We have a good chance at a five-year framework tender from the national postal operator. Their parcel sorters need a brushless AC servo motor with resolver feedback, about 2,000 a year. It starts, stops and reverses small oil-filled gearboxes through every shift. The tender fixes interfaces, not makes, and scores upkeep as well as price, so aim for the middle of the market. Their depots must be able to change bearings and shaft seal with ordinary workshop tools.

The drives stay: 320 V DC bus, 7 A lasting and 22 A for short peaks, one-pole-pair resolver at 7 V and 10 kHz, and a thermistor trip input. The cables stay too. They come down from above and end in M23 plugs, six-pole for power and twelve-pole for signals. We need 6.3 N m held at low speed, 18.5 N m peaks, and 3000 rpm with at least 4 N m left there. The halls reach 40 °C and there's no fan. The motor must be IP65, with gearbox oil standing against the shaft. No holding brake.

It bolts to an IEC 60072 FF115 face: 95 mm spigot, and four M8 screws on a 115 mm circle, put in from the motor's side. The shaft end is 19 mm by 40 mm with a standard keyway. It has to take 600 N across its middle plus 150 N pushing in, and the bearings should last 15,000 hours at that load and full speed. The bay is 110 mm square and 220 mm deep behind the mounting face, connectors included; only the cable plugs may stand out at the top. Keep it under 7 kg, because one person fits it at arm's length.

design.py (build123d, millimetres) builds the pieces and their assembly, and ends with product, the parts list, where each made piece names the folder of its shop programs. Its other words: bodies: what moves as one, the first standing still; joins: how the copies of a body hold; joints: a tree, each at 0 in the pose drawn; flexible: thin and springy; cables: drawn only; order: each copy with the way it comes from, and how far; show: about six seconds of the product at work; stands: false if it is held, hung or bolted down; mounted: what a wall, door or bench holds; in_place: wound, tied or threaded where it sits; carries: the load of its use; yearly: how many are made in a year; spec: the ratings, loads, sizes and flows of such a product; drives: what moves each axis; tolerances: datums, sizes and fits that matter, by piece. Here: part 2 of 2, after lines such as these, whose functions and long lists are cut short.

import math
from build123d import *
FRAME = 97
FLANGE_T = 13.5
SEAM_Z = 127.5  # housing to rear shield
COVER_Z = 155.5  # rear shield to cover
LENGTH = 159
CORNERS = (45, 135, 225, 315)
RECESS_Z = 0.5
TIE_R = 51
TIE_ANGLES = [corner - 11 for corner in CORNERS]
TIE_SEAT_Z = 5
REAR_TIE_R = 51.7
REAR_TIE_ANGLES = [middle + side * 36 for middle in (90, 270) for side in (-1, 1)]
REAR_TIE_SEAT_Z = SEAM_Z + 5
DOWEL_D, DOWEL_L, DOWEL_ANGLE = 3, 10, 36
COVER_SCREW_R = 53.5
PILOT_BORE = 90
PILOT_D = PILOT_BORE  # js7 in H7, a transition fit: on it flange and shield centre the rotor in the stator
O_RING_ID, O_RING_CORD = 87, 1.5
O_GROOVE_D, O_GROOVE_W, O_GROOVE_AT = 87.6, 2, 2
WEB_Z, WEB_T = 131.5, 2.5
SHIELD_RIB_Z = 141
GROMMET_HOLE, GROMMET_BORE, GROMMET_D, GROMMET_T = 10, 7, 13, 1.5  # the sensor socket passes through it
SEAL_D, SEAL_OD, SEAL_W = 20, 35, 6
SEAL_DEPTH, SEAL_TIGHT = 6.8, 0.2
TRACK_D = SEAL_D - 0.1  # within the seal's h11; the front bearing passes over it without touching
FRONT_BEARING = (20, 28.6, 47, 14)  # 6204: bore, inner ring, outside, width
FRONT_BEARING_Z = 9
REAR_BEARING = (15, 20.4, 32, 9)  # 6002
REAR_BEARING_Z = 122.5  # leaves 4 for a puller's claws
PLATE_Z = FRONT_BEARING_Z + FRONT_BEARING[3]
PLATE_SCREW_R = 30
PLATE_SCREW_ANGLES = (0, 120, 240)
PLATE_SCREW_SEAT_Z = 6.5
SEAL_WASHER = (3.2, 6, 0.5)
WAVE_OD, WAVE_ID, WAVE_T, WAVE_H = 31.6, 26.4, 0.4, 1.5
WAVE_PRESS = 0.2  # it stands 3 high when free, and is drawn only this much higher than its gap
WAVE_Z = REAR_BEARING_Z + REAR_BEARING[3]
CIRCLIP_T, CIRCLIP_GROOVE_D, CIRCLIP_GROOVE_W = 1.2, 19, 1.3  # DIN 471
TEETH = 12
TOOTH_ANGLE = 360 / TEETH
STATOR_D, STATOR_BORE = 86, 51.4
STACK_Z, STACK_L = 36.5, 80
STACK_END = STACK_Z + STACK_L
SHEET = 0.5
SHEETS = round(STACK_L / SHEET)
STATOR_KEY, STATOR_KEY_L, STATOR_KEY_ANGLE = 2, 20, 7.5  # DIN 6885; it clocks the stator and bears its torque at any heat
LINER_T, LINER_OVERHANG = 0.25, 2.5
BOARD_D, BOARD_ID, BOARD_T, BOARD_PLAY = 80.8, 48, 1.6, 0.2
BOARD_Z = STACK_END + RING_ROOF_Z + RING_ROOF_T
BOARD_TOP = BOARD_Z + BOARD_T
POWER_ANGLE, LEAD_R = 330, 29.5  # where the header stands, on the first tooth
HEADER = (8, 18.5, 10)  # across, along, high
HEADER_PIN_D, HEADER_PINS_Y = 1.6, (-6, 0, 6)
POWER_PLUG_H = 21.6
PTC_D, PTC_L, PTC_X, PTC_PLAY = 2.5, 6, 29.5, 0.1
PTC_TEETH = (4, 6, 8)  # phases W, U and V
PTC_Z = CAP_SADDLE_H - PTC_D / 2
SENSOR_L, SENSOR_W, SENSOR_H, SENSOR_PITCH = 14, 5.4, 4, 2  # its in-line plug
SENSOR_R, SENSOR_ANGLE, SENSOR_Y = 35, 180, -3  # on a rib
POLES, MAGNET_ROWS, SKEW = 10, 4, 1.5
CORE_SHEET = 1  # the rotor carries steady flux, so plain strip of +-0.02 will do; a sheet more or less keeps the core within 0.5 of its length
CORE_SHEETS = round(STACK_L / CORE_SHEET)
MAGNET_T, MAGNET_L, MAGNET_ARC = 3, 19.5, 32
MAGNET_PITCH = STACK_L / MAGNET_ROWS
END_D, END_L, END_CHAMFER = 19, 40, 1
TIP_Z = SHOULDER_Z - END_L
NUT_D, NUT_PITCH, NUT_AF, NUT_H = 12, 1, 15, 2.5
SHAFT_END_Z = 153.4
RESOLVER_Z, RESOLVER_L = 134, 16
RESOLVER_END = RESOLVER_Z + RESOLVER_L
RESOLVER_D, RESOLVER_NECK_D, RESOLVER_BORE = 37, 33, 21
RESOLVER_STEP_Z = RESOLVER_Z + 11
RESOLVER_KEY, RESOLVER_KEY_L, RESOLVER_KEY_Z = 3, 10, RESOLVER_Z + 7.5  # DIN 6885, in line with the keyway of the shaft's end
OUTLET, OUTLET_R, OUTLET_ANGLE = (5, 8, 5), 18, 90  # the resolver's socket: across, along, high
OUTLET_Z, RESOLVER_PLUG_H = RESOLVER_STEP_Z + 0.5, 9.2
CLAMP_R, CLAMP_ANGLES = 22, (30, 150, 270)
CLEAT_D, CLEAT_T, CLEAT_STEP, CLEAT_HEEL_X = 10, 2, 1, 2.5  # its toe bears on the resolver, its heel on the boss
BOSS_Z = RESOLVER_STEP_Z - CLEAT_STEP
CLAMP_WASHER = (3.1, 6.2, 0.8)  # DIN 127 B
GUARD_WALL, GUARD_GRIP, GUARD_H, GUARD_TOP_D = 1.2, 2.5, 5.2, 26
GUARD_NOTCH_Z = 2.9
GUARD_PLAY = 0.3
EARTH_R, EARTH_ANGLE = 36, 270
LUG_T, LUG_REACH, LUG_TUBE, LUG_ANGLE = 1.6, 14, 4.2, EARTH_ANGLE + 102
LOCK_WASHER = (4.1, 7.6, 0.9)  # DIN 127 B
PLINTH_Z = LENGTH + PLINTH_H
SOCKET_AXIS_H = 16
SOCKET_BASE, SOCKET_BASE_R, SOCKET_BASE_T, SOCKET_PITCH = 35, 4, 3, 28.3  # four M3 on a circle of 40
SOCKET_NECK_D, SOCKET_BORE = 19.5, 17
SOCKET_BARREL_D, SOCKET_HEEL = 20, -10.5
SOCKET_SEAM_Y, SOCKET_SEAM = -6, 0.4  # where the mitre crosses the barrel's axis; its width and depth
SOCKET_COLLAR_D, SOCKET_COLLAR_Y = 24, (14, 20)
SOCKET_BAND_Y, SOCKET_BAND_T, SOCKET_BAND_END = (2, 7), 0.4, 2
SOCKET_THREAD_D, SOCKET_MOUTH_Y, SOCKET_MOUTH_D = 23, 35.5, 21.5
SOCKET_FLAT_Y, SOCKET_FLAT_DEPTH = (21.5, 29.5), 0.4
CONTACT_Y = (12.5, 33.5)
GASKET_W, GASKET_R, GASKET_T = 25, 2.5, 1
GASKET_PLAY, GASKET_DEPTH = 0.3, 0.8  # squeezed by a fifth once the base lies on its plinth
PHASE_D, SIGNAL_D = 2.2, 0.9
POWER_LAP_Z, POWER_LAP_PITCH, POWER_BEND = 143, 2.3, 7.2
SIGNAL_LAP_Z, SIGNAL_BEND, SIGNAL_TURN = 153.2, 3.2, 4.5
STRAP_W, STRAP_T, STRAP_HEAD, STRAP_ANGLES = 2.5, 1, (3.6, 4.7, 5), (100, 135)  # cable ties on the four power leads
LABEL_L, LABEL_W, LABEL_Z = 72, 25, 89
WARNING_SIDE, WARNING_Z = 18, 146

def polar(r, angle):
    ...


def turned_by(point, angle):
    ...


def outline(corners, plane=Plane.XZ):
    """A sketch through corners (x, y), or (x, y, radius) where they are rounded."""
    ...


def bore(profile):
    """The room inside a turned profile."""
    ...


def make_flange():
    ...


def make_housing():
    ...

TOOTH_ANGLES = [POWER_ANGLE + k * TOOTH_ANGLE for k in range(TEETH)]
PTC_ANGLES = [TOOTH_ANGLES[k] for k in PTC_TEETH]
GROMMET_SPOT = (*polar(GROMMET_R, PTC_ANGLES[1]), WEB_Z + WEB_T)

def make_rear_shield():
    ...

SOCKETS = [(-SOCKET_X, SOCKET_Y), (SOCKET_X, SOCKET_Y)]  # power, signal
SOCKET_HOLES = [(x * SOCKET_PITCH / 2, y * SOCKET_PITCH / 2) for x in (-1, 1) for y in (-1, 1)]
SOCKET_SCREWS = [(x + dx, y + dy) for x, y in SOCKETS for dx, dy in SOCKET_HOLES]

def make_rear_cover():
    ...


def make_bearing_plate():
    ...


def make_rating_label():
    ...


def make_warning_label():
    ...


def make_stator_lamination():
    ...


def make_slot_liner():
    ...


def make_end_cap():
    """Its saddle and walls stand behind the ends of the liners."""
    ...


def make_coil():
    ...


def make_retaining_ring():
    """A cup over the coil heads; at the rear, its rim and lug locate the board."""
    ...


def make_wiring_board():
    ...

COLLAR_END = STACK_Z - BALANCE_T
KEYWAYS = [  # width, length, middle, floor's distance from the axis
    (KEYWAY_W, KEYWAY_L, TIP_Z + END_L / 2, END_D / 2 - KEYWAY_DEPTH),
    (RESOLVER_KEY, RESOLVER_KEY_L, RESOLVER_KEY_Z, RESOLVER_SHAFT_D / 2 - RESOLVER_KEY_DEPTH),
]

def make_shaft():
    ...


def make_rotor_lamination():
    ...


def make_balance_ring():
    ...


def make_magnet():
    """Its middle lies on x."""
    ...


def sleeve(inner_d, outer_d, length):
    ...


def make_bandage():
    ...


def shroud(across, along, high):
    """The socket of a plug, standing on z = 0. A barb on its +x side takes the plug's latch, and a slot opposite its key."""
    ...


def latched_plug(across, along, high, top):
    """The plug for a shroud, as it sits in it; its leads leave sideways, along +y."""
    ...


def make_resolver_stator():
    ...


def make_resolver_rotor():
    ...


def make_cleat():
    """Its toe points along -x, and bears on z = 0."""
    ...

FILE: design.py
def guard_room():
    """The inside of the guard, and the notch for the resolver's socket and plug; z = 0 lies on the resolver's rear face."""
    grip, half = (RESOLVER_NECK_D + GUARD_PLAY) / 2, OUTLET[1] / 2 + 0.3
    with BuildPart() as room:
        revolve(bore([(grip + 0.1, -GUARD_GRIP), (grip, 0), (grip - 1, 0), (GUARD_TOP_D / 2 - 0.7, GUARD_H - GUARD_WALL, 0.6)]), Axis.Z)
        notch = [(-half - 0.2, -GUARD_GRIP), (half + 0.2, -GUARD_GRIP), (half, GUARD_NOTCH_Z), (-half, GUARD_NOTCH_Z)]
        extrude(outline(notch, Plane.YZ), grip + GUARD_WALL + 1, dir=(1, 0, 0))
    return room.part


def make_resolver_guard():
    rim = (RESOLVER_NECK_D + GUARD_PLAY) / 2 + GUARD_WALL
    with BuildPart() as guard:
        revolve(bore([(rim + 0.1, -GUARD_GRIP), (rim, 0.4), (GUARD_TOP_D / 2, GUARD_H, 1.8)]), Axis.Z)
        add(guard_room(), mode=Mode.SUBTRACT)
    return guard.part


# ---------------------------------------------------------------- bought electrics

BARREL = Plane((0, 0, SOCKET_AXIS_H), x_dir=(1, 0, 0), z_dir=(0, 1, 0))
POWER_PINS = [polar(5.25, 30 + 60 * k) for k in range(6)]
SIGNAL_PINS = [polar(6, 40 * k - 10) for k in range(9)] + [polar(2.2, 120 * k + 90) for k in range(3)]


def barrel_part(profile):
    with BuildPart() as part:
        revolve(outline(profile), Axis.Z)
    return BARREL * part.part


def elbow_body(inset):
    """Neck and barrel, solid, and inset from their skin."""
    r = SOCKET_BARREL_D / 2 - inset
    with BuildPart() as body:
        Cylinder(SOCKET_NECK_D / 2 - inset, SOCKET_AXIS_H, align=(Align.CENTER, Align.CENTER, Align.MIN))
        add(barrel_part([(0, SOCKET_HEEL + inset), (r, SOCKET_HEEL + inset, 3 - inset), (r, SOCKET_COLLAR_Y[0]), (0, SOCKET_COLLAR_Y[0])]))
    return body.part


def make_receptacle():
    """The elbow of an angled M23 receptacle; its base lies on z = 0, its mouth points along y."""
    r, collar, (band0, band1), (collar0, collar1) = SOCKET_BARREL_D / 2, SOCKET_COLLAR_D / 2, SOCKET_BAND_Y, SOCKET_COLLAR_Y
    with BuildPart() as band:
        add(barrel_part([(0, band0), (r + SOCKET_BAND_T, band0), (r + SOCKET_BAND_T, band1), (0, band1)]))
        split(bisect_by=Plane.XY.offset(SOCKET_AXIS_H + SOCKET_BAND_END), keep=Keep.BOTTOM)
    with BuildPart() as elbow:
        add([elbow_body(0), band.part])
        with Locations(Plane((0, SOCKET_SEAM_Y, SOCKET_AXIS_H), x_dir=(1, 0, 0), z_dir=(0, 1, 1))):
            Box(2 * SOCKET_BASE, 2 * SOCKET_BASE, SOCKET_SEAM, mode=Mode.SUBTRACT)
        add(elbow_body(SOCKET_SEAM))
        add(barrel_part([(0, collar0), (r, collar0), (collar, collar0 + 2.5), (collar, collar1 - 0.5), (collar - 0.5, collar1), (0, collar1)]))
        with BuildSketch():
            RectangleRounded(SOCKET_BASE, SOCKET_BASE, SOCKET_BASE_R)
            with Locations(SOCKET_HOLES):
                Circle(3.2 / 2, mode=Mode.SUBTRACT)
        extrude(amount=SOCKET_BASE_T)
        Cylinder(SOCKET_BORE / 2, SOCKET_AXIS_H, align=(Align.CENTER, Align.CENTER, Align.MIN), mode=Mode.SUBTRACT)
        add(barrel_part([(0, SOCKET_HEEL + 2.5), (SOCKET_BORE / 2 + 0.25, SOCKET_HEEL + 2.5, 1), (SOCKET_BORE / 2 + 0.25, collar1), (0, collar1)]), mode=Mode.SUBTRACT)
    return elbow.part


def make_receptacle_sleeve():
    """M23 x 1 for the plug's coupling nut, with three flats for a quick-locking one."""
    r, y, (flat0, flat1) = SOCKET_THREAD_D / 2, SOCKET_COLLAR_Y[1], SOCKET_FLAT_Y
    crests = [point for k in range(2, 11) for point in ((r, y + k), (r - 0.1, y + k + 0.4), (r, y + k + 0.8))]
    with BuildPart() as tube:
        add(barrel_part([(SOCKET_MOUTH_D / 2, y), (r, y), *crests, (r, SOCKET_MOUTH_Y - 0.3), (r - 0.3, SOCKET_MOUTH_Y), (SOCKET_MOUTH_D / 2, SOCKET_MOUTH_Y)]))
        with BuildSketch(BARREL.offset(flat0)):
            with PolarLocations(r, 3, 90):
                Rectangle(2 * SOCKET_FLAT_DEPTH, r)
        extrude(amount=flat1 - flat0, mode=Mode.SUBTRACT)
    return tube.part


def insert(pins, pin_d):
    r, tail, y = SOCKET_MOUTH_D / 2, SOCKET_BORE / 2 + 0.25, SOCKET_COLLAR_Y[1]
    with BuildPart() as body:
        add(barrel_part([(0, y - 3), (tail, y - 3), (tail, y), (r, y), (r, SOCKET_MOUTH_Y), (r - 1, SOCKET_MOUTH_Y), (r - 1, y + 2), (0, y + 2)]))
        with BuildSketch(BARREL.offset(y)):
            with Locations((0, r - 1)):
                Rectangle(2, 1.6)  # the key
        extrude(amount=SOCKET_MOUTH_Y - y - 2)
        with BuildSketch(BARREL):
            with Locations(pins):
                Circle(pin_d / 2)
        extrude(amount=SOCKET_MOUTH_Y, mode=Mode.SUBTRACT)
    return body.part


def make_power_insert():
    return insert(POWER_PINS, 2)


def make_signal_insert():
    return insert(SIGNAL_PINS, 1)


def contact(d):
    return barrel_part([(0, CONTACT_Y[0]), (d / 2, CONTACT_Y[0]), (d / 2, CONTACT_Y[1] - d / 3), (d / 6, CONTACT_Y[1]), (0, CONTACT_Y[1])])


def make_receptacle_gasket():
    with BuildPart() as gasket:
        with BuildSketch():
            RectangleRounded(GASKET_W, GASKET_W, GASKET_R)
            Circle(SOCKET_BORE / 2, mode=Mode.SUBTRACT)
        extrude(amount=GASKET_T)
    return gasket.part


def make_thermistor():
    with BuildPart() as bead:
        revolve(bore([(PTC_D / 2, 0, 0.5), (PTC_D / 2, PTC_L, 0.5)]), Axis.Z)
    return bead.part


def make_header_pin():
    """Its tail ends within the board."""
    with BuildPart() as stud:
        revolve(bore([(HEADER_PIN_D / 2, 0.1 - BOARD_T), (HEADER_PIN_D / 2, HEADER[2] - 2, 0.5)]), Axis.Z)
    return stud.part


def with_pin_holes(body):
    with BuildPart() as part:
        add(body)
        with Locations([(0, y) for y in HEADER_PINS_Y]):
            add(make_header_pin(), mode=Mode.SUBTRACT)
    return part.part


def make_power_header():
    return with_pin_holes(shroud(*HEADER))


def make_power_plug():
    return with_pin_holes(latched_plug(*HEADER, POWER_PLUG_H))


def make_resolver_plug():
    return latched_plug(*OUTLET, RESOLVER_PLUG_H)


def make_sensor_socket():
    with BuildPart() as socket:
        Box(SENSOR_W, SENSOR_L - 4, SENSOR_H, align=(Align.CENTER, Align.MIN, Align.MIN))
        with Locations((0, 0, SENSOR_H / 2)):
            Box(SENSOR_W - 1.6, 5, SENSOR_H - 1.6, align=(Align.CENTER, Align.MIN, Align.CENTER), mode=Mode.SUBTRACT)
        with Locations((0, 0, SENSOR_H)):
            Box(1.2, 4, 1, align=(Align.CENTER, Align.MIN, Align.MAX), mode=Mode.SUBTRACT)  # the keyway
    return socket.part


def make_sensor_plug():
    with BuildPart() as plug:
        with Locations((0, 0, SENSOR_H / 2)):
            Box(SENSOR_W - 1.6, 5, SENSOR_H - 1.6, align=(Align.CENTER, Align.MIN, Align.CENTER))
            Box(SENSOR_W - 0.6, 4, SENSOR_H - 0.6, align=(Align.CENTER, Align.MAX, Align.CENTER))
            Box(1.2, 4, SENSOR_H / 2 - 0.3, align=(Align.CENTER, Align.MIN, Align.MIN))  # the key
    return plug.part


def make_grommet():
    """The panel's outer face lies on z = 0."""
    r, hole, rim, t = GROMMET_BORE / 2, GROMMET_HOLE / 2, GROMMET_D / 2, GROMMET_T
    with BuildPart() as grommet:
        revolve(outline([(r, t, 0.3), (rim, t, 0.6), (rim, 0, 0.6), (hole, 0), (hole, -WEB_T), (rim, -WEB_T, 0.6), (rim, -WEB_T - t, 0.6), (r, -WEB_T - t, 0.3)]), Axis.Z)
    return grommet.part


def make_cable_tie():
    """Round four leads that lie one on another, the lowest along y through the origin."""
    wide, high = POWER_LAP_PITCH, 4 * POWER_LAP_PITCH
    with BuildPart() as tie:
        with BuildSketch(Plane.XZ):
            with Locations((0, (high - wide) / 2)):
                SlotOverall(high + 2 * STRAP_T, wide + 2 * STRAP_T, 90)
                SlotOverall(high, wide, 90, mode=Mode.SUBTRACT)
        extrude(amount=STRAP_W / 2, both=True)
        with Locations((wide / 2, 0, (high - wide) / 2)):
            Box(*STRAP_HEAD, align=(Align.MIN, Align.CENTER, Align.CENTER))
    return tie.part


def make_lock_washer(inner_d, outer_d, thickness):
    """Pressed flat."""
    with BuildPart() as washer:
        add(sleeve(inner_d, outer_d, thickness))
        with Locations(Location((outer_d / 2, 0, thickness / 2), (30, 0, 0))):
            Box(0.6 * outer_d, 0.3, 4 * thickness, mode=Mode.SUBTRACT)
    return washer.part


def make_earth_lug():
    with BuildPart() as lug:
        with BuildSketch():
            Circle(4)
            with Locations((2, 0)):
                Rectangle(4.2, 8)
            Circle(4.3 / 2, mode=Mode.SUBTRACT)
        extrude(amount=LUG_T)
        with BuildSketch(Plane.YZ.offset(4)):
            with Locations((0, LUG_T / 2)):
                RectangleRounded(8, LUG_T, 0.3)
        with BuildSketch(Plane.YZ.offset(7)):
            with Locations((0, LUG_TUBE / 2)):
                RectangleRounded(LUG_TUBE, LUG_TUBE, LUG_TUBE / 2 - 0.02)
        loft()
        with BuildSketch(Plane.YZ.offset(7)):
            with Locations((0, LUG_TUBE / 2)):
                Circle(LUG_TUBE / 2)
                Circle(1.3, mode=Mode.SUBTRACT)
        extrude(amount=LUG_REACH - 7)
    return lug.part


# ---------------------------------------------------------------- standard parts


def bearing_ring(inner_d, outer_d, width):
    with BuildPart() as ring:
        add(sleeve(inner_d, outer_d, width))
        chamfer(ring.edges().filter_by(GeomType.CIRCLE), 0.3)
    return ring.part


def ball_track(bearing, play=0):
    """The ring that a bearing's balls sweep."""
    bore_d, _, outer_d, width = bearing
    with BuildPart() as track:
        with Locations((0, 0, width / 2)):
            Torus((bore_d + outer_d) / 4, 0.14 * (outer_d - bore_d) + play)
    return track.part


def make_inner_ring(bearing):
    with BuildPart() as ring:
        add(bearing_ring(bearing[0], bearing[1], bearing[3]))
        add(ball_track(bearing, 0.05), mode=Mode.SUBTRACT)
    return ring.part


def make_outer_ring(bearing):
    """One solid with its balls and seals"""
    with BuildPart() as ring:
        add([bearing_ring(bearing[1] + 0.1, bearing[2], bearing[3]), ball_track(bearing)])
    return ring.part


GARTER = (TRACK_D / 2 + 0.38 * SEAL_W, 0.7 * SEAL_W, 0.09 * SEAL_W)  # radius, height, half its thickness


def make_shaft_seal():
    """The closed side lies on z = 0."""
    r, h, w = TRACK_D / 2, (SEAL_OD + SEAL_TIGHT - TRACK_D) / 2, SEAL_W
    ring = [(0.93, 0), (1, 0.1), (1, 0.9), (0.93, 1), (0.76, 1), (0.72, 0.95), (0.72, 0.28)]
    lip = [(0.3, 0.28), (0.25, 0.42), (0.3, 0.56), (0.3, 0.95), (0.23, 0.95), (0, 0.72), (0.205, 0.28), (0.22, 0)]
    with BuildPart() as seal:
        revolve(outline([(r + a * h, b * w) for a, b in ring] + [(r + a * w, b * w) for a, b in lip]), Axis.Z)
        add(make_garter_spring(), mode=Mode.SUBTRACT)
    return seal.part


def make_garter_spring():
    with BuildPart() as spring:
        with Locations((0, 0, GARTER[1])):
            Torus(GARTER[0], GARTER[2])
    return spring.part


def make_o_ring():
    with BuildPart() as ring:
        Torus((O_RING_ID + O_RING_CORD) / 2, O_RING_CORD / 2)
    return ring.part


def make_wave_washer():
    crest = (WAVE_H + WAVE_PRESS - WAVE_T) / 2
    rims = [Edge.make_spline([(*polar(d / 2, a), crest + crest * math.cos(math.radians(3 * a))) for a in range(0, 360, 10)], periodic=True) for d in (WAVE_ID, WAVE_OD)]
    with BuildPart() as washer:
        extrude(Face.make_surface_from_curves(*rims), amount=WAVE_T, dir=(0, 0, 1))
    return washer.part


def make_circlip():
    inner = CIRCLIP_GROOVE_D / 2
    with BuildPart() as clip:
        with BuildSketch():
            with Locations((0, 0.5)):
                Circle(inner + 2.1)
            with Locations((0, -0.6 * inner)):
                Rectangle(11.6, inner + 4, align=(Align.CENTER, Align.MAX))
            Circle(inner + 4, mode=Mode.INTERSECT)
            Circle(inner, mode=Mode.SUBTRACT)
            Rectangle(3.6, 2 * inner, align=(Align.CENTER, Align.MAX), mode=Mode.SUBTRACT)
            with Locations((-3.8, -10.9), (3.8, -10.9)):
                Circle(1, mode=Mode.SUBTRACT)
        extrude(amount=CIRCLIP_T)
    return clip.part


def screw(profile, key, top, socket_depth):
    with BuildPart() as body:
        revolve(bore(profile), Axis.Z)
        with BuildSketch(Plane.XY.offset(top)):
            RegularPolygon(key / 2, 6, major_radius=False)
        extrude(amount=-socket_depth, mode=Mode.SUBTRACT)
    return body.part


def make_cap_screw(d, length):
    head, key = {3: (5.5, 2.5), 4: (7, 3)}[d]
    return screw([(0.38 * d, -length), (d / 2, 0.12 * d - length), (d / 2, 0), (head / 2, 0), (head / 2, 0.9 * d), (0.45 * head, d)], key, d, 0.55 * d)


def make_countersunk_screw(d, length):
    head = 2.24 * d
    return screw([(0.4 * d, -length), (d / 2, 0.1 * d - length), (d / 2, (d - head) / 2), (head / 2, 0)], {4: 2.5}[d], 0, 0.44 * d)


def make_button_screw(d, length):
    head, high, key = {3: (5.7, 1.65, 2)}[d]
    return screw([(0.4 * d, -length), (d / 2, 0.1 * d - length), (d / 2, 0), (head / 2, 0), (head / 2, 0.15 * high), (0.36 * head, 0.85 * high, 0.8 * d), (0.22 * head, high)], key, high, 0.63 * high)


def make_key(side, length):
    with BuildPart() as key:
        with BuildSketch():
            SlotOverall(length, side)
        extrude(amount=side)
        chamfer(key.faces().filter_by(Axis.Z).edges(), 0.2)
    return key.part


def make_dowel():
    with BuildPart() as dowel:
        Cylinder(DOWEL_D / 2, DOWEL_L, align=(Align.CENTER, Align.CENTER, Align.MIN))
        chamfer(dowel.edges().filter_by(GeomType.CIRCLE), 0.3)
    return dowel.part


def make_resolver_nut():
    with BuildPart() as nut:
        with BuildSketch():
            RegularPolygon(NUT_AF / 2, 6, major_radius=False)
        extrude(amount=NUT_H)
        with Locations((0, 0, NUT_H / 2)):
            Cone(0.48 * NUT_AF + 1.73 * NUT_H, 0.48 * NUT_AF, NUT_H, mode=Mode.INTERSECT)
            Cylinder(NUT_D / 2, NUT_H, mode=Mode.SUBTRACT)
    return nut.part


# ---------------------------------------------------------------- assembly

AXIS_H = FRAME / 2
MOTOR = Plane((0, 0, AXIS_H), x_dir=(0, 1, 0), z_dir=(1, 0, 0)).location
FLIP, RADIAL = Rot(180, 0, 0), Rot(0, 90, 0)
O_RING_Z = [face + way * (O_GROOVE_AT + O_GROOVE_W / 2) for face, way in ((FLANGE_T, 1), (SEAM_Z, -1), (COVER_Z, -1))]
EARTH_SPOT = polar(EARTH_R, EARTH_ANGLE)


def at(z, angle=0, r=0):
    """A place on the motor: z behind the mounting face, turned by angle, r from the axis."""
    return MOTOR * Rot(0, 0, angle) * Pos(r, 0, z)


def pole_angle(row, pole=0):
    """The rows are skewed evenly about the keyways, on which the first north pole lies."""
    return 90 + pole * 360 / POLES + (row - (MAGNET_ROWS - 1) / 2) * SKEW


def on_cover(spot, pin=(0, 0)):
    return MOTOR * Pos(spot[0] + pin[0], spot[1], PLINTH_Z - pin[1])


if __name__ == "__main__":
    stator_lamination, rotor_lamination = make_stator_lamination(), make_rotor_lamination()
    end_cap, slot_liner, coil, retaining_ring = make_end_cap(), make_slot_liner(), make_coil(), make_retaining_ring()
    magnet, balance_ring, o_ring = make_magnet(), make_balance_ring(), make_o_ring()
    receptacle, receptacle_sleeve, gasket = make_receptacle(), make_receptacle_sleeve(), make_receptacle_gasket()
    power_contact, signal_contact = contact(2), contact(1)
    flange_screw, shield_screw = make_cap_screw(4, 20), make_cap_screw(4, 16)
    plate_screw, clamp_screw = make_cap_screw(3, 20), make_cap_screw(3, 10)
    cover_screw, socket_screw = make_countersunk_screw(4, 12), make_button_screw(3, 8)
    seal_washer, clamp_washer, cleat = sleeve(*SEAL_WASHER), make_lock_washer(*CLAMP_WASHER), make_cleat()
    thermistor, header_pin, cable_tie = make_thermistor(), make_header_pin(), make_cable_tie()
    header_place, sensor_place = at(BOARD_TOP, POWER_ANGLE, LEAD_R), at(SHIELD_RIB_Z, SENSOR_ANGLE, SENSOR_R) * Rot(0, 0, 180) * Pos(0, SENSOR_Y)
    assembly = Compound(children=[
        at(0) * make_housing(),  # Housing-1
        at(0) * make_flange(),  # Flange-1
        at(0) * make_rear_shield(),  # Rear shield-1
        at(0) * make_rear_cover(),  # Rear cover-1
        at(0) * make_shaft(),  # Shaft-1
        *[at(STACK_Z + n * SHEET, angle) * stator_lamination for angle in TOOTH_ANGLES for n in range(SHEETS)],  # Stator lamination
        *[at(z, angle) * turn * slot_liner for angle in TOOTH_ANGLES for z, turn in ((STACK_Z - LINER_OVERHANG, Rot()), (STACK_END + LINER_OVERHANG, FLIP))],  # Slot liner
        *[at(z, angle) * turn * end_cap for angle in TOOTH_ANGLES for z, turn in ((STACK_Z, FLIP), (STACK_END, Rot()))],  # End cap
        *[at(STACK_Z, angle) * coil for angle in TOOTH_ANGLES],  # Stator coil
        at(STACK_Z) * FLIP * retaining_ring,  # Retaining ring-1
        at(STACK_END) * retaining_ring,  # Retaining ring-2
        at(BOARD_Z) * make_wiring_board(),  # Wiring board-1
        header_place * make_power_header(),  # Power header-1
        *[header_place * Pos(0, y) * header_pin for y in HEADER_PINS_Y],  # Header pin
        header_place * make_power_plug(),  # Power plug-1
        *[at(STACK_END + PTC_Z, angle, PTC_X) * RADIAL * thermistor for angle in PTC_ANGLES],  # Thermistor
        at(STACK_Z + STATOR_KEY_L / 2, POWER_ANGLE + STATOR_KEY_ANGLE, (STATOR_D - STATOR_KEY) / 2) * RADIAL * make_key(STATOR_KEY, STATOR_KEY_L),  # Stator key-1
        *[at(STACK_Z + n * CORE_SHEET, pole_angle(n * MAGNET_ROWS // CORE_SHEETS)) * rotor_lamination for n in range(CORE_SHEETS)],  # Rotor lamination
        *[at(z) * balance_ring for z in (COLLAR_END, STACK_END)],  # Balance ring
        *[at(STACK_Z + (row + 0.5) * MAGNET_PITCH - MAGNET_L / 2, pole_angle(row, pole)) * magnet for row in range(MAGNET_ROWS) for pole in range(POLES)],  # Rotor magnet
        at(COLLAR_END) * make_bandage(),  # Bandage-1
        at(FRONT_BEARING_Z) * make_inner_ring(FRONT_BEARING),  # Front bearing inner ring-1
        at(FRONT_BEARING_Z) * make_outer_ring(FRONT_BEARING),  # Front bearing outer ring-1
        at(REAR_BEARING_Z) * make_inner_ring(REAR_BEARING),  # Rear bearing inner ring-1
        at(REAR_BEARING_Z) * make_outer_ring(REAR_BEARING),  # Rear bearing outer ring-1
        at(FRONT_BEARING_Z - CIRCLIP_T) * make_circlip(),  # Circlip-1
        at(WAVE_Z - WAVE_PRESS / 2) * make_wave_washer(),  # Wave washer-1
        at(PLATE_Z) * make_bearing_plate(),  # Bearing plate-1
        *[at(PLATE_SCREW_SEAT_Z, angle, PLATE_SCREW_R) * FLIP * seal_washer for angle in PLATE_SCREW_ANGLES],  # Sealing washer
        *[at(PLATE_SCREW_SEAT_Z - SEAL_WASHER[2], angle, PLATE_SCREW_R) * FLIP * plate_screw for angle in PLATE_SCREW_ANGLES],  # Bearing plate screw
        at(RECESS_Z + SEAL_DEPTH) * FLIP * make_shaft_seal(),  # Shaft seal-1
        at(RECESS_Z + SEAL_DEPTH) * FLIP * make_garter_spring(),  # Shaft seal garter-1
        *[at(z) * o_ring for z in O_RING_Z],  # O-ring
        *[at(TIE_SEAT_Z, angle, TIE_R) * FLIP * flange_screw for angle in TIE_ANGLES],  # Flange screw
        *[at(REAR_TIE_SEAT_Z, angle, REAR_TIE_R) * shield_screw for angle in REAR_TIE_ANGLES],  # Shield screw
        *[at(LENGTH, angle, COVER_SCREW_R) * cover_screw for angle in CORNERS],  # Cover screw
        at(SEAM_Z - DOWEL_L / 2, DOWEL_ANGLE, REAR_TIE_R) * make_dowel(),  # Dowel-1
        at(RESOLVER_Z) * make_resolver_rotor(),  # Resolver rotor-1
        at(RESOLVER_KEY_Z, 90, KEYWAYS[1][3]) * RADIAL * make_key(RESOLVER_KEY, RESOLVER_KEY_L),  # Resolver key-1
        at(RESOLVER_Z, OUTLET_ANGLE) * make_resolver_stator(),  # Resolver stator-1
        at(OUTLET_Z, OUTLET_ANGLE, OUTLET_R) * make_resolver_plug(),  # Resolver plug-1
        at(RESOLVER_END) * make_resolver_nut(),  # Resolver nut-1
        *[at(RESOLVER_STEP_Z, angle, CLAMP_R) * cleat for angle in CLAMP_ANGLES],  # Servo cleat
        *[at(RESOLVER_STEP_Z + CLEAT_T, angle, CLAMP_R) * clamp_washer for angle in CLAMP_ANGLES],  # Clamp washer
        *[at(RESOLVER_STEP_Z + CLEAT_T + CLAMP_WASHER[2], angle, CLAMP_R) * clamp_screw for angle in CLAMP_ANGLES],  # Clamp screw
        at(RESOLVER_END, OUTLET_ANGLE) * make_resolver_guard(),  # Resolver guard-1
        MOTOR * Pos(*EARTH_SPOT, BOSS_Z) * Rot(0, 0, LUG_ANGLE) * make_earth_lug(),  # Earth lug-1
        MOTOR * Pos(*EARTH_SPOT, BOSS_Z + LUG_T) * make_lock_washer(*LOCK_WASHER),  # Lock washer-1
        MOTOR * Pos(*EARTH_SPOT, BOSS_Z + LUG_T + LOCK_WASHER[2]) * make_cap_screw(4, 8),  # Earth screw-1
        MOTOR * Pos(GROMMET_SPOT) * make_grommet(),  # Grommet-1
        sensor_place * make_sensor_socket(),  # Sensor socket-1
        sensor_place * make_sensor_plug(),  # Sensor plug-1
        *[at(POWER_LAP_Z, angle, LEAD_R) * cable_tie for angle in STRAP_ANGLES],  # Cable tie
        *[MOTOR * Pos(*spot, PLINTH_Z - (GASKET_DEPTH + GASKET_T) / 2) * gasket for spot in SOCKETS],  # Receptacle gasket
        on_cover(SOCKETS[0]) * receptacle,  # Power receptacle-1
        on_cover(SOCKETS[0]) * receptacle_sleeve,  # Power receptacle sleeve-1
        on_cover(SOCKETS[0]) * make_power_insert(),  # Power insert-1
        *[on_cover(SOCKETS[0], spot) * power_contact for spot in POWER_PINS],  # Power contact
        on_cover(SOCKETS[1]) * receptacle,  # Signal receptacle-1
        on_cover(SOCKETS[1]) * receptacle_sleeve,  # Signal receptacle sleeve-1
        on_cover(SOCKETS[1]) * make_signal_insert(),  # Signal insert-1
        *[on_cover(SOCKETS[1], spot) * signal_contact for spot in SIGNAL_PINS],  # Signal contact
        *[MOTOR * Pos(*spot, PLINTH_Z + SOCKET_BASE_T) * socket_screw for spot in SOCKET_SCREWS],  # Receptacle screw
        Location((LABEL_Z, -FRAME / 2, AXIS_H), (90, 0, 0)) * make_rating_label(),  # Rating label-1
        Location((WARNING_Z, 0, FRAME)) * make_warning_label(),  # Warning label-1
    ])


# ---------------------------------------------------------------- wiring

BACK, FRONT = [1, 0, 0], [-1, 0, 0]
LINK_Z = BOARD_TOP + SIGNAL_D


def waypoint(point, heading):
    """A cable's point and direction, from the motor's coordinates."""
    return ["frame", [point[2], point[0], point[1] + AXIS_H], [heading[2], heading[0], heading[1]]]


def turned(angle, *way):
    """Points and directions on a piece that is turned by angle."""
    return [waypoint((*turned_by(point[:2], angle), point[2]), (*turned_by(heading[:2], angle), heading[2])) for point, heading in way]


def backward(way):
    return [[body, point, [-part for part in heading]] for body, point, heading in reversed(way)]


def lap(r, z, first, last, steps):
    """Round the axis, anticlockwise from one angle to another."""
    angles = [first + (last - first) * k / max(steps, 1) for k in range(steps + 1)]
    return [waypoint((*polar(r, angle), z), (*polar(1, angle + 90), 0)) for angle in angles]


def into_receptacle(spot, pin, heading, z, reach):
    """Up from the level z, reach before the pin's place; through the cover and the neck, and round the elbow to a contact."""
    x, y = spot[0] + pin[0], spot[1] + pin[1]
    back = polar(reach, heading)
    rise = [waypoint((x - back[0], y - back[1], z), (*polar(1, heading), 0)), waypoint((x, y, z + reach), (0, 0, 1))]
    elbow = [waypoint((x, y, PLINTH_Z + SOCKET_AXIS_H - CONTACT_Y[0]), (0, 0, 1)), waypoint((x, spot[1] + CONTACT_Y[0], PLINTH_Z + SOCKET_AXIS_H - pin[1]), (0, 1, 0))]
    return rise + elbow


def power_lead(start, level, pin, heading, colour):
    """The four lie one on another, two thirds of a turn round the resolver."""
    z = POWER_LAP_Z + level * POWER_LAP_PITCH
    return {"d": PHASE_D, "finish": f"{colour} plastic", "through": [*start(z), *lap(LEAD_R, z, 90, 145, 2), *into_receptacle(SOCKETS[0], POWER_PINS[pin], heading, z, POWER_BEND)]}


def from_plug(z):
    return [*turned(POWER_ANGLE, ((LEAD_R, HEADER[1] / 2, z), (0, 1, 0))), *lap(LEAD_R + 1, z, 30, 30, 0)]


def from_lug(z):
    reach, level = polar(LUG_REACH - 1, LUG_ANGLE), BOSS_Z + LUG_TUBE / 2
    return [waypoint((EARTH_SPOT[0] + reach[0], EARTH_SPOT[1] + reach[1], level), (*polar(1, LUG_ANGLE), 0)), *lap(EARTH_R + 1.5, level, 330, 355, 1), *lap(LEAD_R + 4, z, 45, 45, 0)]


def signal_cable(colour, way):
    return {"d": SIGNAL_D, "finish": f"{colour} plastic", "through": way}


def resolver_lead(across, up, pin, heading, colour):
    """The six go half round the guard."""
    r, z = OUTLET_R - across, SIGNAL_LAP_Z + up
    start = turned(OUTLET_ANGLE, ((r, OUTLET[1] / 2, z), (0, 1, 0)))
    return signal_cable(colour, [*start, *lap(r, z, 150, 270, 3), *into_receptacle(SOCKETS[1], SIGNAL_PINS[pin], heading, z, SIGNAL_BEND)])


def from_bead(angle, side, way):
    """One of a bead's two leads: out through the end cap, up through ring and board, inward, and then round the axis one way (1 or -1)."""
    x, y, z, bend = PTC_X + PTC_L, side * (SIGNAL_D + 0.1) / 2, STACK_END + PTC_Z, SIGNAL_BEND
    turn = bend + abs(side - way) * (SIGNAL_D + 0.1) / 2
    rise = [((x, y, z), (1, 0, 0)), ((x + bend, y, z + bend), (0, 0, 1)), ((x + bend, y, LINK_Z - bend), (0, 0, 1))]
    return turned(angle, *rise, ((x, y, LINK_Z), (-1, 0, 0)), ((x - turn, y + way * turn, LINK_Z), (0, way, 0)))


def bead_link(first, second):
    """The three beads are in series."""
    return signal_cable("yellow", [*from_bead(first, 1, 1), *backward(from_bead(second, -1, -1))])

def at_sensor_plug(across, along):
    return turned(SENSOR_ANGLE, ((SENSOR_R + across, -SENSOR_Y - along, SHIELD_RIB_Z + SENSOR_H / 2), (0, 1, 0)))


def thermistor_lead(angle, way):
    """From an outer bead to the middle one's tooth, and up through the grommet."""
    x, y = PTC_X + PTC_L - SIGNAL_BEND - SIGNAL_D - 0.1, -way * (SIGNAL_D + 0.1) / 2
    rise = [((x, y - way * SIGNAL_BEND, LINK_Z), (0, way, 0)), ((x, y, LINK_Z + SIGNAL_BEND), (0, 0, 1)), ((x, y, WEB_Z + WEB_T + GROMMET_T), (0, 0, 1))]
    return signal_cable("blue", [*from_bead(angle, -way, way), *turned(PTC_ANGLES[1], *rise), *at_sensor_plug(way * SENSOR_PITCH / 2, SENSOR_L - 4)])


def sensor_lead(across, pin, heading):
    """Over the earth screw, past the receptacle and back to it."""
    back = waypoint((SENSOR_R - 2 * SIGNAL_TURN - across, 0, SIGNAL_LAP_Z), (0, -1, 0))
    return signal_cable("blue", [*at_sensor_plug(across, -4), *lap(SENSOR_R + across, SIGNAL_LAP_Z, 240, 360, 3), back, *into_receptacle(SOCKETS[1], SIGNAL_PINS[pin], heading, SIGNAL_LAP_Z, SIGNAL_BEND)])


def copies(name, count, first=1):
    return [f"{name}-{n}" for n in range(first, first + count)]


def put(names, way, travel):
    return {"put": [names] if isinstance(names, str) else names, "from": way, "travel": travel}


def outward(angle):
    return [0, *polar(1, angle)]


STACKS = [copies("Stator lamination", SHEETS, 1 + k * SHEETS) for k in range(TEETH)]
CORE = copies("Rotor lamination", CORE_SHEETS)
MAGNETS = copies("Rotor magnet", POLES * MAGNET_ROWS)
POWER_UNIT = ["Power receptacle-1", "Power receptacle sleeve-1", "Power insert-1", *copies("Power contact", len(POWER_PINS))]
SIGNAL_UNIT = ["Signal receptacle-1", "Signal receptacle sleeve-1", "Signal insert-1", *copies("Signal contact", len(SIGNAL_PINS))]
POWER_NAME = "angled power receptacle M23, 6 poles, 630 V 28 A, IP67, flange 35 with four holes 3.2"
SIGNAL_NAME = "angled signal receptacle M23, 12 poles, 160 V 7 A, IP67, flange 35 with four holes 3.2"
RESOLVER_NAME = "frameless resolver size 15, 37 x 16, bore 12, one pole pair, 7 V 10 kHz, 10 arcmin, with keyway and 6-pole socket"
SEAL_NAME = "rotary shaft seal 20 x 35 x 6, type A, fkm"
PLUG_NAME = "keyed in-line connector, 2 poles, 2 mm pitch, 100 V 2 A"
HEADER_NAME = "keyed board header, 3 poles, 6 mm pitch, 600 V 25 A, 150 C"
HEADER_UNIT = ["Power header-1", *copies("Header pin", len(HEADER_PINS_Y))]


def tooth_steps(k):
    return [
        {"put": STACKS[k][:1]},
        *[put(name, BACK, 2 * SHEET) for name in STACKS[k][1:]],
        put(f"Slot liner-{2 * k + 1}", outward(TOOTH_ANGLES[k] + 90), 10),
        put(f"Slot liner-{2 * k + 2}", outward(TOOTH_ANGLES[k] - 90), 10),
        put(f"End cap-{2 * k + 1}", FRONT, 10),
        put(f"End cap-{2 * k + 2}", BACK, 10),
        {"put": [f"Stator coil-{k + 1}"], "in_place": "wound"},  # with the liners' flaps open; they are then folded over it, and its ends pressed into their slits
    ]


def sideways(k):
    """Square to the seam between a tooth and the one before it."""
    return outward(TOOTH_ANGLES[k] - TOOTH_ANGLE / 2 + 90)


def half_ring_steps(first):
    return [{"put": [f"@tooth {first + 1}"]}, *[put(f"@tooth {k + 1}", sideways(k), 25) for k in range(first + 1, first + TEETH // 2)]]


def tooth_joins(k):
    """The sheets are bonded by their varnish; liners, caps and coil by the impregnating resin, which also bonds tooth to tooth, at the flaps and along tongue and groove."""
    stack, coil_name = STACKS[k], f"Stator coil-{k + 1}"
    return [
        *[[a, b, "glue"] for a, b in zip(stack, stack[1:])],
        *[[liner, stack[0], "glue"] for liner in copies("Slot liner", 2, 1 + 2 * k)],
        [f"End cap-{2 * k + 1}", stack[0], "glue"],
        [f"End cap-{2 * k + 2}", stack[-1], "glue"],
        [coil_name, f"End cap-{2 * k + 2}", "glue"],
        [coil_name, "Wiring board-1", "solder"],
        ["Retaining ring-1", stack[0], "glue"],
        ["Retaining ring-2", stack[-1], "glue"],
        [f"Slot liner-{2 * k + 1}", f"Slot liner-{2 * ((k + 1) % TEETH) + 2}", "glue"],
        [stack[SHEETS // 2], "Housing-1", "glue"],  # the ring is shrunk in and keyed; epoxy run down the notches then bonds each stack over its whole length
    ]


product = {
    "name": "Brushless AC servo motor, 97 mm frame, 6.3 N m",
    "yearly": 2000,
    "pieces": {
        "Housing": {"folder": "housing", "material": "aluminium 6063-T6", "finish": "black paint"},
        "Flange": {"folder": "flange", "material": "aluminium A380", "finish": "aluminium"},
        "Rear shield": {"folder": "rear_shield", "material": "aluminium A380", "finish": "black paint"},
        "Rear cover": {"folder": "rear_cover", "material": "aluminium A380", "finish": "black paint"},
        "Shaft": {"folder": "shaft", "material": "steel C45", "finish": "bright steel"},
        "Bearing plate": {"folder": "bearing_plate", "material": "structural steel S355", "finish": "zinc steel"},
        "Stator lamination": {"folder": "stator_lamination", "material": "electrical steel M400-50A", "finish": "steel"},
        "Rotor lamination": {"folder": "rotor_lamination", "material": "steel DC01", "finish": "steel"},
        "Slot liner": {"folder": "slot_liner", "material": "PET", "finish": "white plastic"},
        "End cap": {"folder": "end_cap", "material": "PA6-GF30 V0", "finish": "#e6dfc8 plastic"},
        "Stator coil": {"folder": "stator_coil", "material": "copper", "finish": "copper", "flexible": True},  # pliable while it is wound, stiff once impregnated
        "Retaining ring": {"folder": "retaining_ring", "material": "PA6-GF30 V0", "finish": "#e6dfc8 plastic"},
        "Wiring board": {"folder": "wiring_board", "material": "FR4", "finish": "green plastic"},
        "Balance ring": {"folder": "balance_ring", "material": "aluminium 6061-T6", "finish": "aluminium"},
        "Resolver guard": {"folder": "resolver_guard", "material": "PA6-GF30 V0", "finish": "#e6dfc8 plastic"},
        "Rating label": {"folder": "rating_label", "material": "PET", "finish": "white plastic"},
        "Warning label": {"folder": "warning_label", "material": "PET", "finish": "#e8a818 plastic"},
        "Rotor magnet": {"bought": "NdFeB arc magnet N45SH, 21.7 inner radius x 3 x 19.5, 32 degrees", "material": "neodymium", "finish": "nickel", "grams": 5.7},
        "Bandage": {"bought": "glass-fibre banding tape with epoxy, class F, wound to 0.3", "material": "glass fibre", "finish": "#c9b36a plastic", "grams": 7},
        "Thermistor": {"bought": "bead of a triple PTC thermistor DIN 44082, 130 C, 2.5 x 6, insulated for 2.5 kV", "material": "ceramic", "finish": "blue plastic", "grams": 0.15},
        "Stator key": {"bought": "parallel key DIN6885 A 2 x 2 x 20, steel C45", "material": "steel C45", "finish": "bright steel", "grams": 0.6},
        "Resolver key": {"bought": "parallel key DIN6885 A 3 x 3 x 10, steel C45", "material": "steel C45", "finish": "bright steel", "grams": 0.66},
        "Front bearing inner ring": {"bought": "BEARING 6204"},
        "Front bearing outer ring": {"bought": "BEARING 6204"},
        "Rear bearing inner ring": {"bought": "BEARING 6002"},
        "Rear bearing outer ring": {"bought": "BEARING 6002"},
        "Circlip": {"bought": "shaft circlip DIN 471 20 x 1.2, groove 19 x 1.3", "material": "spring steel", "finish": "blackened spring steel", "grams": 1.3, "flexible": True},
        "Wave washer": {"bought": "wave spring washer for bearing 6002, 31.6 x 26.4 x 0.4, 3 high when free, 53 N at 1.5", "material": "spring steel", "finish": "bright steel", "grams": 0.75, "flexible": True},
        "Shaft seal": {"bought": SEAL_NAME, "material": "rubber FKM", "finish": "black rubber", "grams": 8},
        "Shaft seal garter": {"bought": SEAL_NAME, "material": "stainless steel 304", "finish": "bright steel", "grams": 0.5},
        "O-ring": {"bought": "ORING 87x1.5", "material": "rubber NBR"},
        "Sealing washer": {"bought": "flat sealing ring 3.2 x 6 x 0.5, copper, for M3", "material": "copper", "finish": "copper", "grams": 0.1},
        "Bearing plate screw": {"bought": "ISO4762 M3x20", "finish": "blackened steel"},
        "Flange screw": {"bought": "ISO4762 M4x20", "finish": "blackened steel"},
        "Shield screw": {"bought": "ISO4762 M4x16"},
        "Cover screw": {"bought": "ISO10642 M4x12", "finish": "blackened steel"},
        "Receptacle screw": {"bought": "ISO7380 M3x8", "finish": "blackened steel"},
        "Clamp screw": {"bought": "ISO4762 M3x10"},
        "Earth screw": {"bought": "ISO4762 M4x8"},
        "Dowel": {"bought": "ISO2338 3x10"},
        "Servo cleat": {"bought": "stepped servo cleat for M3, 10 x 3, step 1, stainless", "material": "stainless steel 303", "finish": "bright steel", "grams": 1.2},
        "Clamp washer": {"bought": "spring lock washer M3, DIN 127 B, 3.1 x 6.2 x 0.8", "material": "zinc steel", "finish": "zinc steel", "grams": 0.11},
        "Resolver stator": {"bought": RESOLVER_NAME, "material": "steel", "finish": "steel", "grams": 65},
        "Resolver rotor": {"bought": RESOLVER_NAME, "material": "steel", "finish": "steel", "grams": 25},
        "Resolver nut": {"bought": "hex lock nut M12x1, 15 across flats, 2.5 high", "material": "brass", "finish": "nickel", "grams": 1.9,
                         "threads": [{"male": False, "d": NUT_D, "pitch": NUT_PITCH, "from": [0, 0, 0], "to": [0, 0, NUT_H]}]},
        "Earth lug": {"bought": "bare ring terminal 2.5 mm2, M4", "material": "copper, tinned", "finish": "tin", "grams": 1.2},
        "Lock washer": {"bought": "spring lock washer M4, DIN 127 B, 4.1 x 7.6 x 0.9", "material": "zinc steel", "finish": "zinc steel", "grams": 0.19},
        "Grommet": {"bought": "silicone grommet for a 10 mm hole, 10 x 7, 2.5 mm panel, 180 C", "material": "silicone", "finish": "black rubber", "grams": 0.45, "flexible": True},
        "Cable tie": {"bought": "cable tie 2.5 x 100, heat-stabilised nylon, 80 N", "material": "PA6", "finish": "black plastic", "grams": 0.3, "flexible": True},
        "Power header": {"bought": HEADER_NAME, "material": "PA6-GF30 V0", "finish": "black plastic", "grams": 1},
        "Header pin": {"bought": HEADER_NAME, "material": "brass", "finish": "tin", "grams": 0.16},
        "Power plug": {"bought": "keyed angled plug with latch, 3 poles, 6 mm pitch, 600 V 25 A, 150 C", "material": "PA6-GF30 V0", "finish": "black plastic", "grams": 4},
        "Resolver plug": {"bought": "keyed angled plug with latch, 6 poles in two rows, 2 mm pitch, 100 V 2 A", "material": "PA6", "finish": "white plastic", "grams": 0.4},
        "Sensor socket": {"bought": PLUG_NAME, "material": "PA6", "finish": "white plastic", "grams": 0.3},
        "Sensor plug": {"bought": PLUG_NAME, "material": "PA6", "finish": "white plastic", "grams": 0.2},
        "Receptacle gasket": {"bought": "flat gasket for M23 receptacle, 25 x 25 x 1", "material": "rubber NBR", "finish": "black rubber", "grams": 0.5},
        "Power receptacle": {"bought": POWER_NAME, "material": "zinc", "finish": "#2a2629 paint", "grams": 44},
        "Power receptacle sleeve": {"bought": POWER_NAME, "material": "brass", "finish": "nickel", "grams": 6},
        "Power insert": {"bought": POWER_NAME, "material": "PA6", "finish": "#b8381c plastic", "grams": 3},
        "Power contact": {"bought": POWER_NAME, "material": "brass", "finish": "gold", "grams": 0.4},
        "Signal receptacle": {"bought": SIGNAL_NAME, "material": "zinc", "finish": "#2a2629 paint", "grams": 44},
        "Signal receptacle sleeve": {"bought": SIGNAL_NAME, "material": "brass", "finish": "nickel", "grams": 6},
        "Signal insert": {"bought": SIGNAL_NAME, "material": "PA6", "finish": "#b8381c plastic", "grams": 3},
        "Signal contact": {"bought": SIGNAL_NAME, "material": "brass", "finish": "gold", "grams": 0.1},
    },
    "bodies": {
        "frame": ["Housing-1"],
        "rotor": ["Shaft-1", *CORE, *MAGNETS, *copies("Balance ring", 2), "Bandage-1", "Front bearing inner ring-1", "Rear bearing inner ring-1", "Circlip-1", "Resolver key-1", "Resolver rotor-1", "Resolver nut-1"],
    },
    "joins": [
        *[join for k in range(TEETH) for join in tooth_joins(k)],
        *[[name, "Shaft-1", "press"] for name in [*CORE, *copies("Balance ring", 2), "Front bearing inner ring-1", "Rear bearing inner ring-1"]],
        *[[name, CORE[(2 * (n // POLES) + 1) * CORE_SHEETS // (2 * MAGNET_ROWS)], "glue"] for n, name in enumerate(MAGNETS)],  # each is bonded to all the sheets under it
        *[["Bandage-1", name, "glue"] for name in [*MAGNETS, *copies("Balance ring", 2)]],
        *[[f"Thermistor-{n}", f"{piece}-{copy}", "glue"] for n, k in enumerate(PTC_TEETH, 1) for piece, copy in (("Stator coil", k + 1), ("End cap", 2 * k + 2))],  # by the impregnating resin
        ["Wiring board-1", "Retaining ring-2", "glue"],  # likewise
        *[[name, "Wiring board-1", "solder"] for name in HEADER_UNIT[1:]],
        ["Power plug-1", "Power header-1", "snap"],
        ["Resolver plug-1", "Resolver stator-1", "snap"],
        ["Stator key-1", STACKS[0][SHEETS // 8], "glue"],
        ["Dowel-1", "Housing-1", "press"],
        ["Resolver nut-1", "Shaft-1", "glue"],  # with thread-locker, as every screw is
        ["Shaft seal-1", "Flange-1", "press"],
        ["Resolver guard-1", "Resolver stator-1", "glue"],  # with silicone, so that it can be prised off; the cover shuts it in
        ["Sensor socket-1", "Rear shield-1", "glue"],
        ["Rating label-1", "Housing-1", "glue"],
        ["Warning label-1", "Rear shield-1", "glue"],
    ],
    "joints": [{"name": "shaft", "type": "hinge", "on": "frame", "moves": "rotor", "at": [FRONT_BEARING_Z, 0, AXIS_H], "axis": BACK}],
    # 6.3 N m is the lasting torque at low speed, with 7 A; at 3000 rpm iron losses leave about 4.6
    "drives": [{"joint": "shaft", "by": ["Stator coil-1", "Rotor magnet-1"], "rated": 6.3, "peak": 18.5, "speed": 18000, "brake": False}],
    # Supply: three phases from an outside drive on a 320 V DC bus, 7 A (22 A peak), by the power receptacle (28 A), three leads of 1.5 mm2 and the power plug (25 A) to the wiring board.
    # Earth: 1.5 mm2 from the power receptacle to the lug on the rear shield.
    # Resolver: 7 V, 10 kHz, 50 mA from the drive; excitation, sine and cosine on six leads from the signal receptacle to the resolver's plug.
    # Thermistor: 2.5 V, 1 mA from the drive's trip input, by the signal receptacle and the in-line plug to the three beads in series.
    # There is no brake or fan. Fuses, current limit and stop circuit are the drive's, which takes the current off all three phases.
    # The leads are pinned, tied and tested with the cover. Their laps let it stand 50 mm off while the three plugs and the earth lug are fitted.
    "cables": [
        power_lead(from_plug, 0, 4, 300, "brown"),
        power_lead(from_plug, 1, 3, 290, "black"),
        power_lead(from_plug, 2, 2, 282, "grey"),
        power_lead(from_lug, 3, 1, 292, "green"),
        *[resolver_lead(*lead) for lead in (
            (1.4, 0.6, 4, 22, "red"), (1.4, -0.6, 3, 35, "black"), (0, 0.6, 5, 10, "yellow"), (0, -0.6, 9, 18, "blue"), (-1.4, 0.6, 6, -4, "white"), (-1.4, -0.6, 11, 12, "brown"))],
        thermistor_lead(PTC_ANGLES[0], 1),
        *[bead_link(first, second) for first, second in zip(PTC_ANGLES, PTC_ANGLES[1:])],
        thermistor_lead(PTC_ANGLES[2], -1),
        *[sensor_lead(*lead) for lead in ((-SENSOR_PITCH / 2, 0, 260), (SENSOR_PITCH / 2, 1, 282))],
    ],
    "order": [
        *[{"group": f"tooth {k + 1}", "steps": tooth_steps(k)} for k in range(TEETH)],
        *[{"group": f"half {n + 1}", "steps": half_ring_steps(n * TEETH // 2)} for n in range(2)],
        {"group": "board", "steps": [{"put": ["Wiring board-1"]}, put(HEADER_UNIT, BACK, 10)]},
        {"group": "stator", "steps": [
            {"put": ["@half 1"]},
            put("@half 2", sideways(TEETH // 2), 25),
            *[put(f"Thermistor-{n}", outward(angle), 16) for n, angle in enumerate(PTC_ANGLES, 1)],  # each is first threaded through its window in the rear ring
            put("Retaining ring-1", FRONT, 15),
            put("Retaining ring-2", BACK, 16),
            put("@board", BACK, 10),  # the stator is then flash-tested, impregnated, and cured in a collet that holds it to size
            put("Stator key-1", outward(POWER_ANGLE + STATOR_KEY_ANGLE), 5),
        ]},
        {"group": "rotor", "steps": [
            {"put": ["Shaft-1"]},
            put("Balance ring-1", BACK, 125),
            *[put(name, BACK, math.ceil(SHAFT_END_Z - STACK_Z - n * CORE_SHEET)) for n, name in enumerate(CORE)],  # a pack for each row of magnets, turned by a fixture that takes its holes and the shaft's keyway
            *[put(name, outward(pole_angle(*divmod(n, POLES))), 8) for n, name in enumerate(MAGNETS)],
            put("Balance ring-2", BACK, 45),
            {"put": ["Bandage-1"], "in_place": "wound"},
            put(["Rear bearing inner ring-1", "Rear bearing outer ring-1"], BACK, 40),
            put("Resolver key-1", outward(90), 10),
            put("Bearing plate-1", FRONT, 70),
            put(["Front bearing inner ring-1", "Front bearing outer ring-1"], FRONT, 70),
            put("Circlip-1", FRONT, 55),
            put("Flange-1", FRONT, 70),
            put(copies("Sealing washer", 3), FRONT, 15),
            put(copies("Bearing plate screw", 3), FRONT, 32),  # to 0.6 N m
            put("O-ring-1", BACK, 145),
        ]},
        {"group": "shield", "steps": [{"put": ["Rear shield-1"]}, put("O-ring-2", FRONT, 12), put("Grommet-1", BACK, 25)]},
        {"group": "cover", "steps": [
            {"put": ["Rear cover-1"]},
            put(copies("Receptacle gasket", 2), BACK, 10),
            put(POWER_UNIT, BACK, 15),
            put(SIGNAL_UNIT, BACK, 15),
            put(copies("Receptacle screw", 8), BACK, 35),
            put("O-ring-3", FRONT, 12),
        ]},
        {"put": ["Housing-1"]},
        put("@stator", BACK, 110),  # key first, into the housing at 180 C, which is then 0.2 wider than the stator
        put("Dowel-1", BACK, 10),
        put("@shield", BACK, 20),
        put(copies("Shield screw", 4), BACK, 45),
        put("Wave washer-1", FRONT, 125),
        put("@rotor", FRONT, 150),
        put(copies("Flange screw", 4), FRONT, 32),
        put(["Shaft seal-1", "Shaft seal garter-1"], FRONT, 55),  # over a sleeve that covers keyway and shoulder
        put(["Resolver rotor-1", "Resolver stator-1"], BACK, 30),
        put("Resolver nut-1", BACK, 15),
        put(copies("Servo cleat", 3), BACK, 20),
        put(copies("Clamp washer", 3), BACK, 20),
        # Phasing: 3 A DC from U to V and W pulls the rotor into line; at the rest nearest to keyway up, the resolver's stator is turned until it reads zero, and the screws are set to 0.3 N m
        put(copies("Clamp screw", 3), BACK, 25),
        put("Resolver guard-1", BACK, 15),
        put("Earth lug-1", BACK, 20),
        put("Lock washer-1", BACK, 20),
        put("Earth screw-1", BACK, 25),
        put(["Sensor socket-1", "Sensor plug-1"], BACK, 20),
        put("Power plug-1", BACK, 30),
        put("Resolver plug-1", BACK, 15),
        {"put": copies("Cable tie", len(STRAP_ANGLES)), "in_place": "tied"},
        put("@cover", BACK, 20),
        put(copies("Cover screw", 4), BACK, 20),
        put("Rating label-1", [0, -1, 0], 10),
        put("Warning label-1", [0, 0, 1], 10),
    ],
    "show": [
        {"move": {"shaft": 90}, "seconds": 0.7},
        {"move": {"shaft": 180}, "seconds": 0.7},
        {"move": {"shaft": -180}, "seconds": 1.2},
        {"move": {"shaft": 900}, "seconds": 2.2, "steady": True},
        {"move": {"shaft": 720}, "seconds": 1.2},
    ],
    "carries": [{"on": ["Shaft-1"], "newtons": 600}],
    "stands": False,
    "mounted": ["Flange-1"],
    "tolerances": {  # the two pilots that carry the bearings, on both sides of their O-rings, and their bores
        "Flange": {"features": [{"at": [PILOT_D / 2, 0, O_RING_Z[0] + side * O_GROOVE_W], "size": "js7"} for side in (-1, 1)]},
        "Rear shield": {"features": [{"at": [PILOT_D / 2, 0, O_RING_Z[1] + side * O_GROOVE_W], "size": "js7"} for side in (-1, 1)]},
        "Housing": {"features": [{"at": [PILOT_BORE / 2, 0, z], "size": "H7"} for z in O_RING_Z[:2]]},
    },
    "spec": {
        "grams": 6000,
        "size": [None, FRAME, FRAME],
        "volts": 320,
        "ip": 65,
        "mates": [["Flange-1", "PCD 115"]],
        "loads": [{"on": "Shaft-1", "newtons": 600, "way": [0, 0, -1], "at": [TIP_Z + END_L / 2, 0, AXIS_H]}, {"on": "Shaft-1", "newtons": 150, "way": BACK, "at": [TIP_Z, 0, AXIS_H]}, {"joint": "shaft", "newton_metres": 18.5}],
    },
}
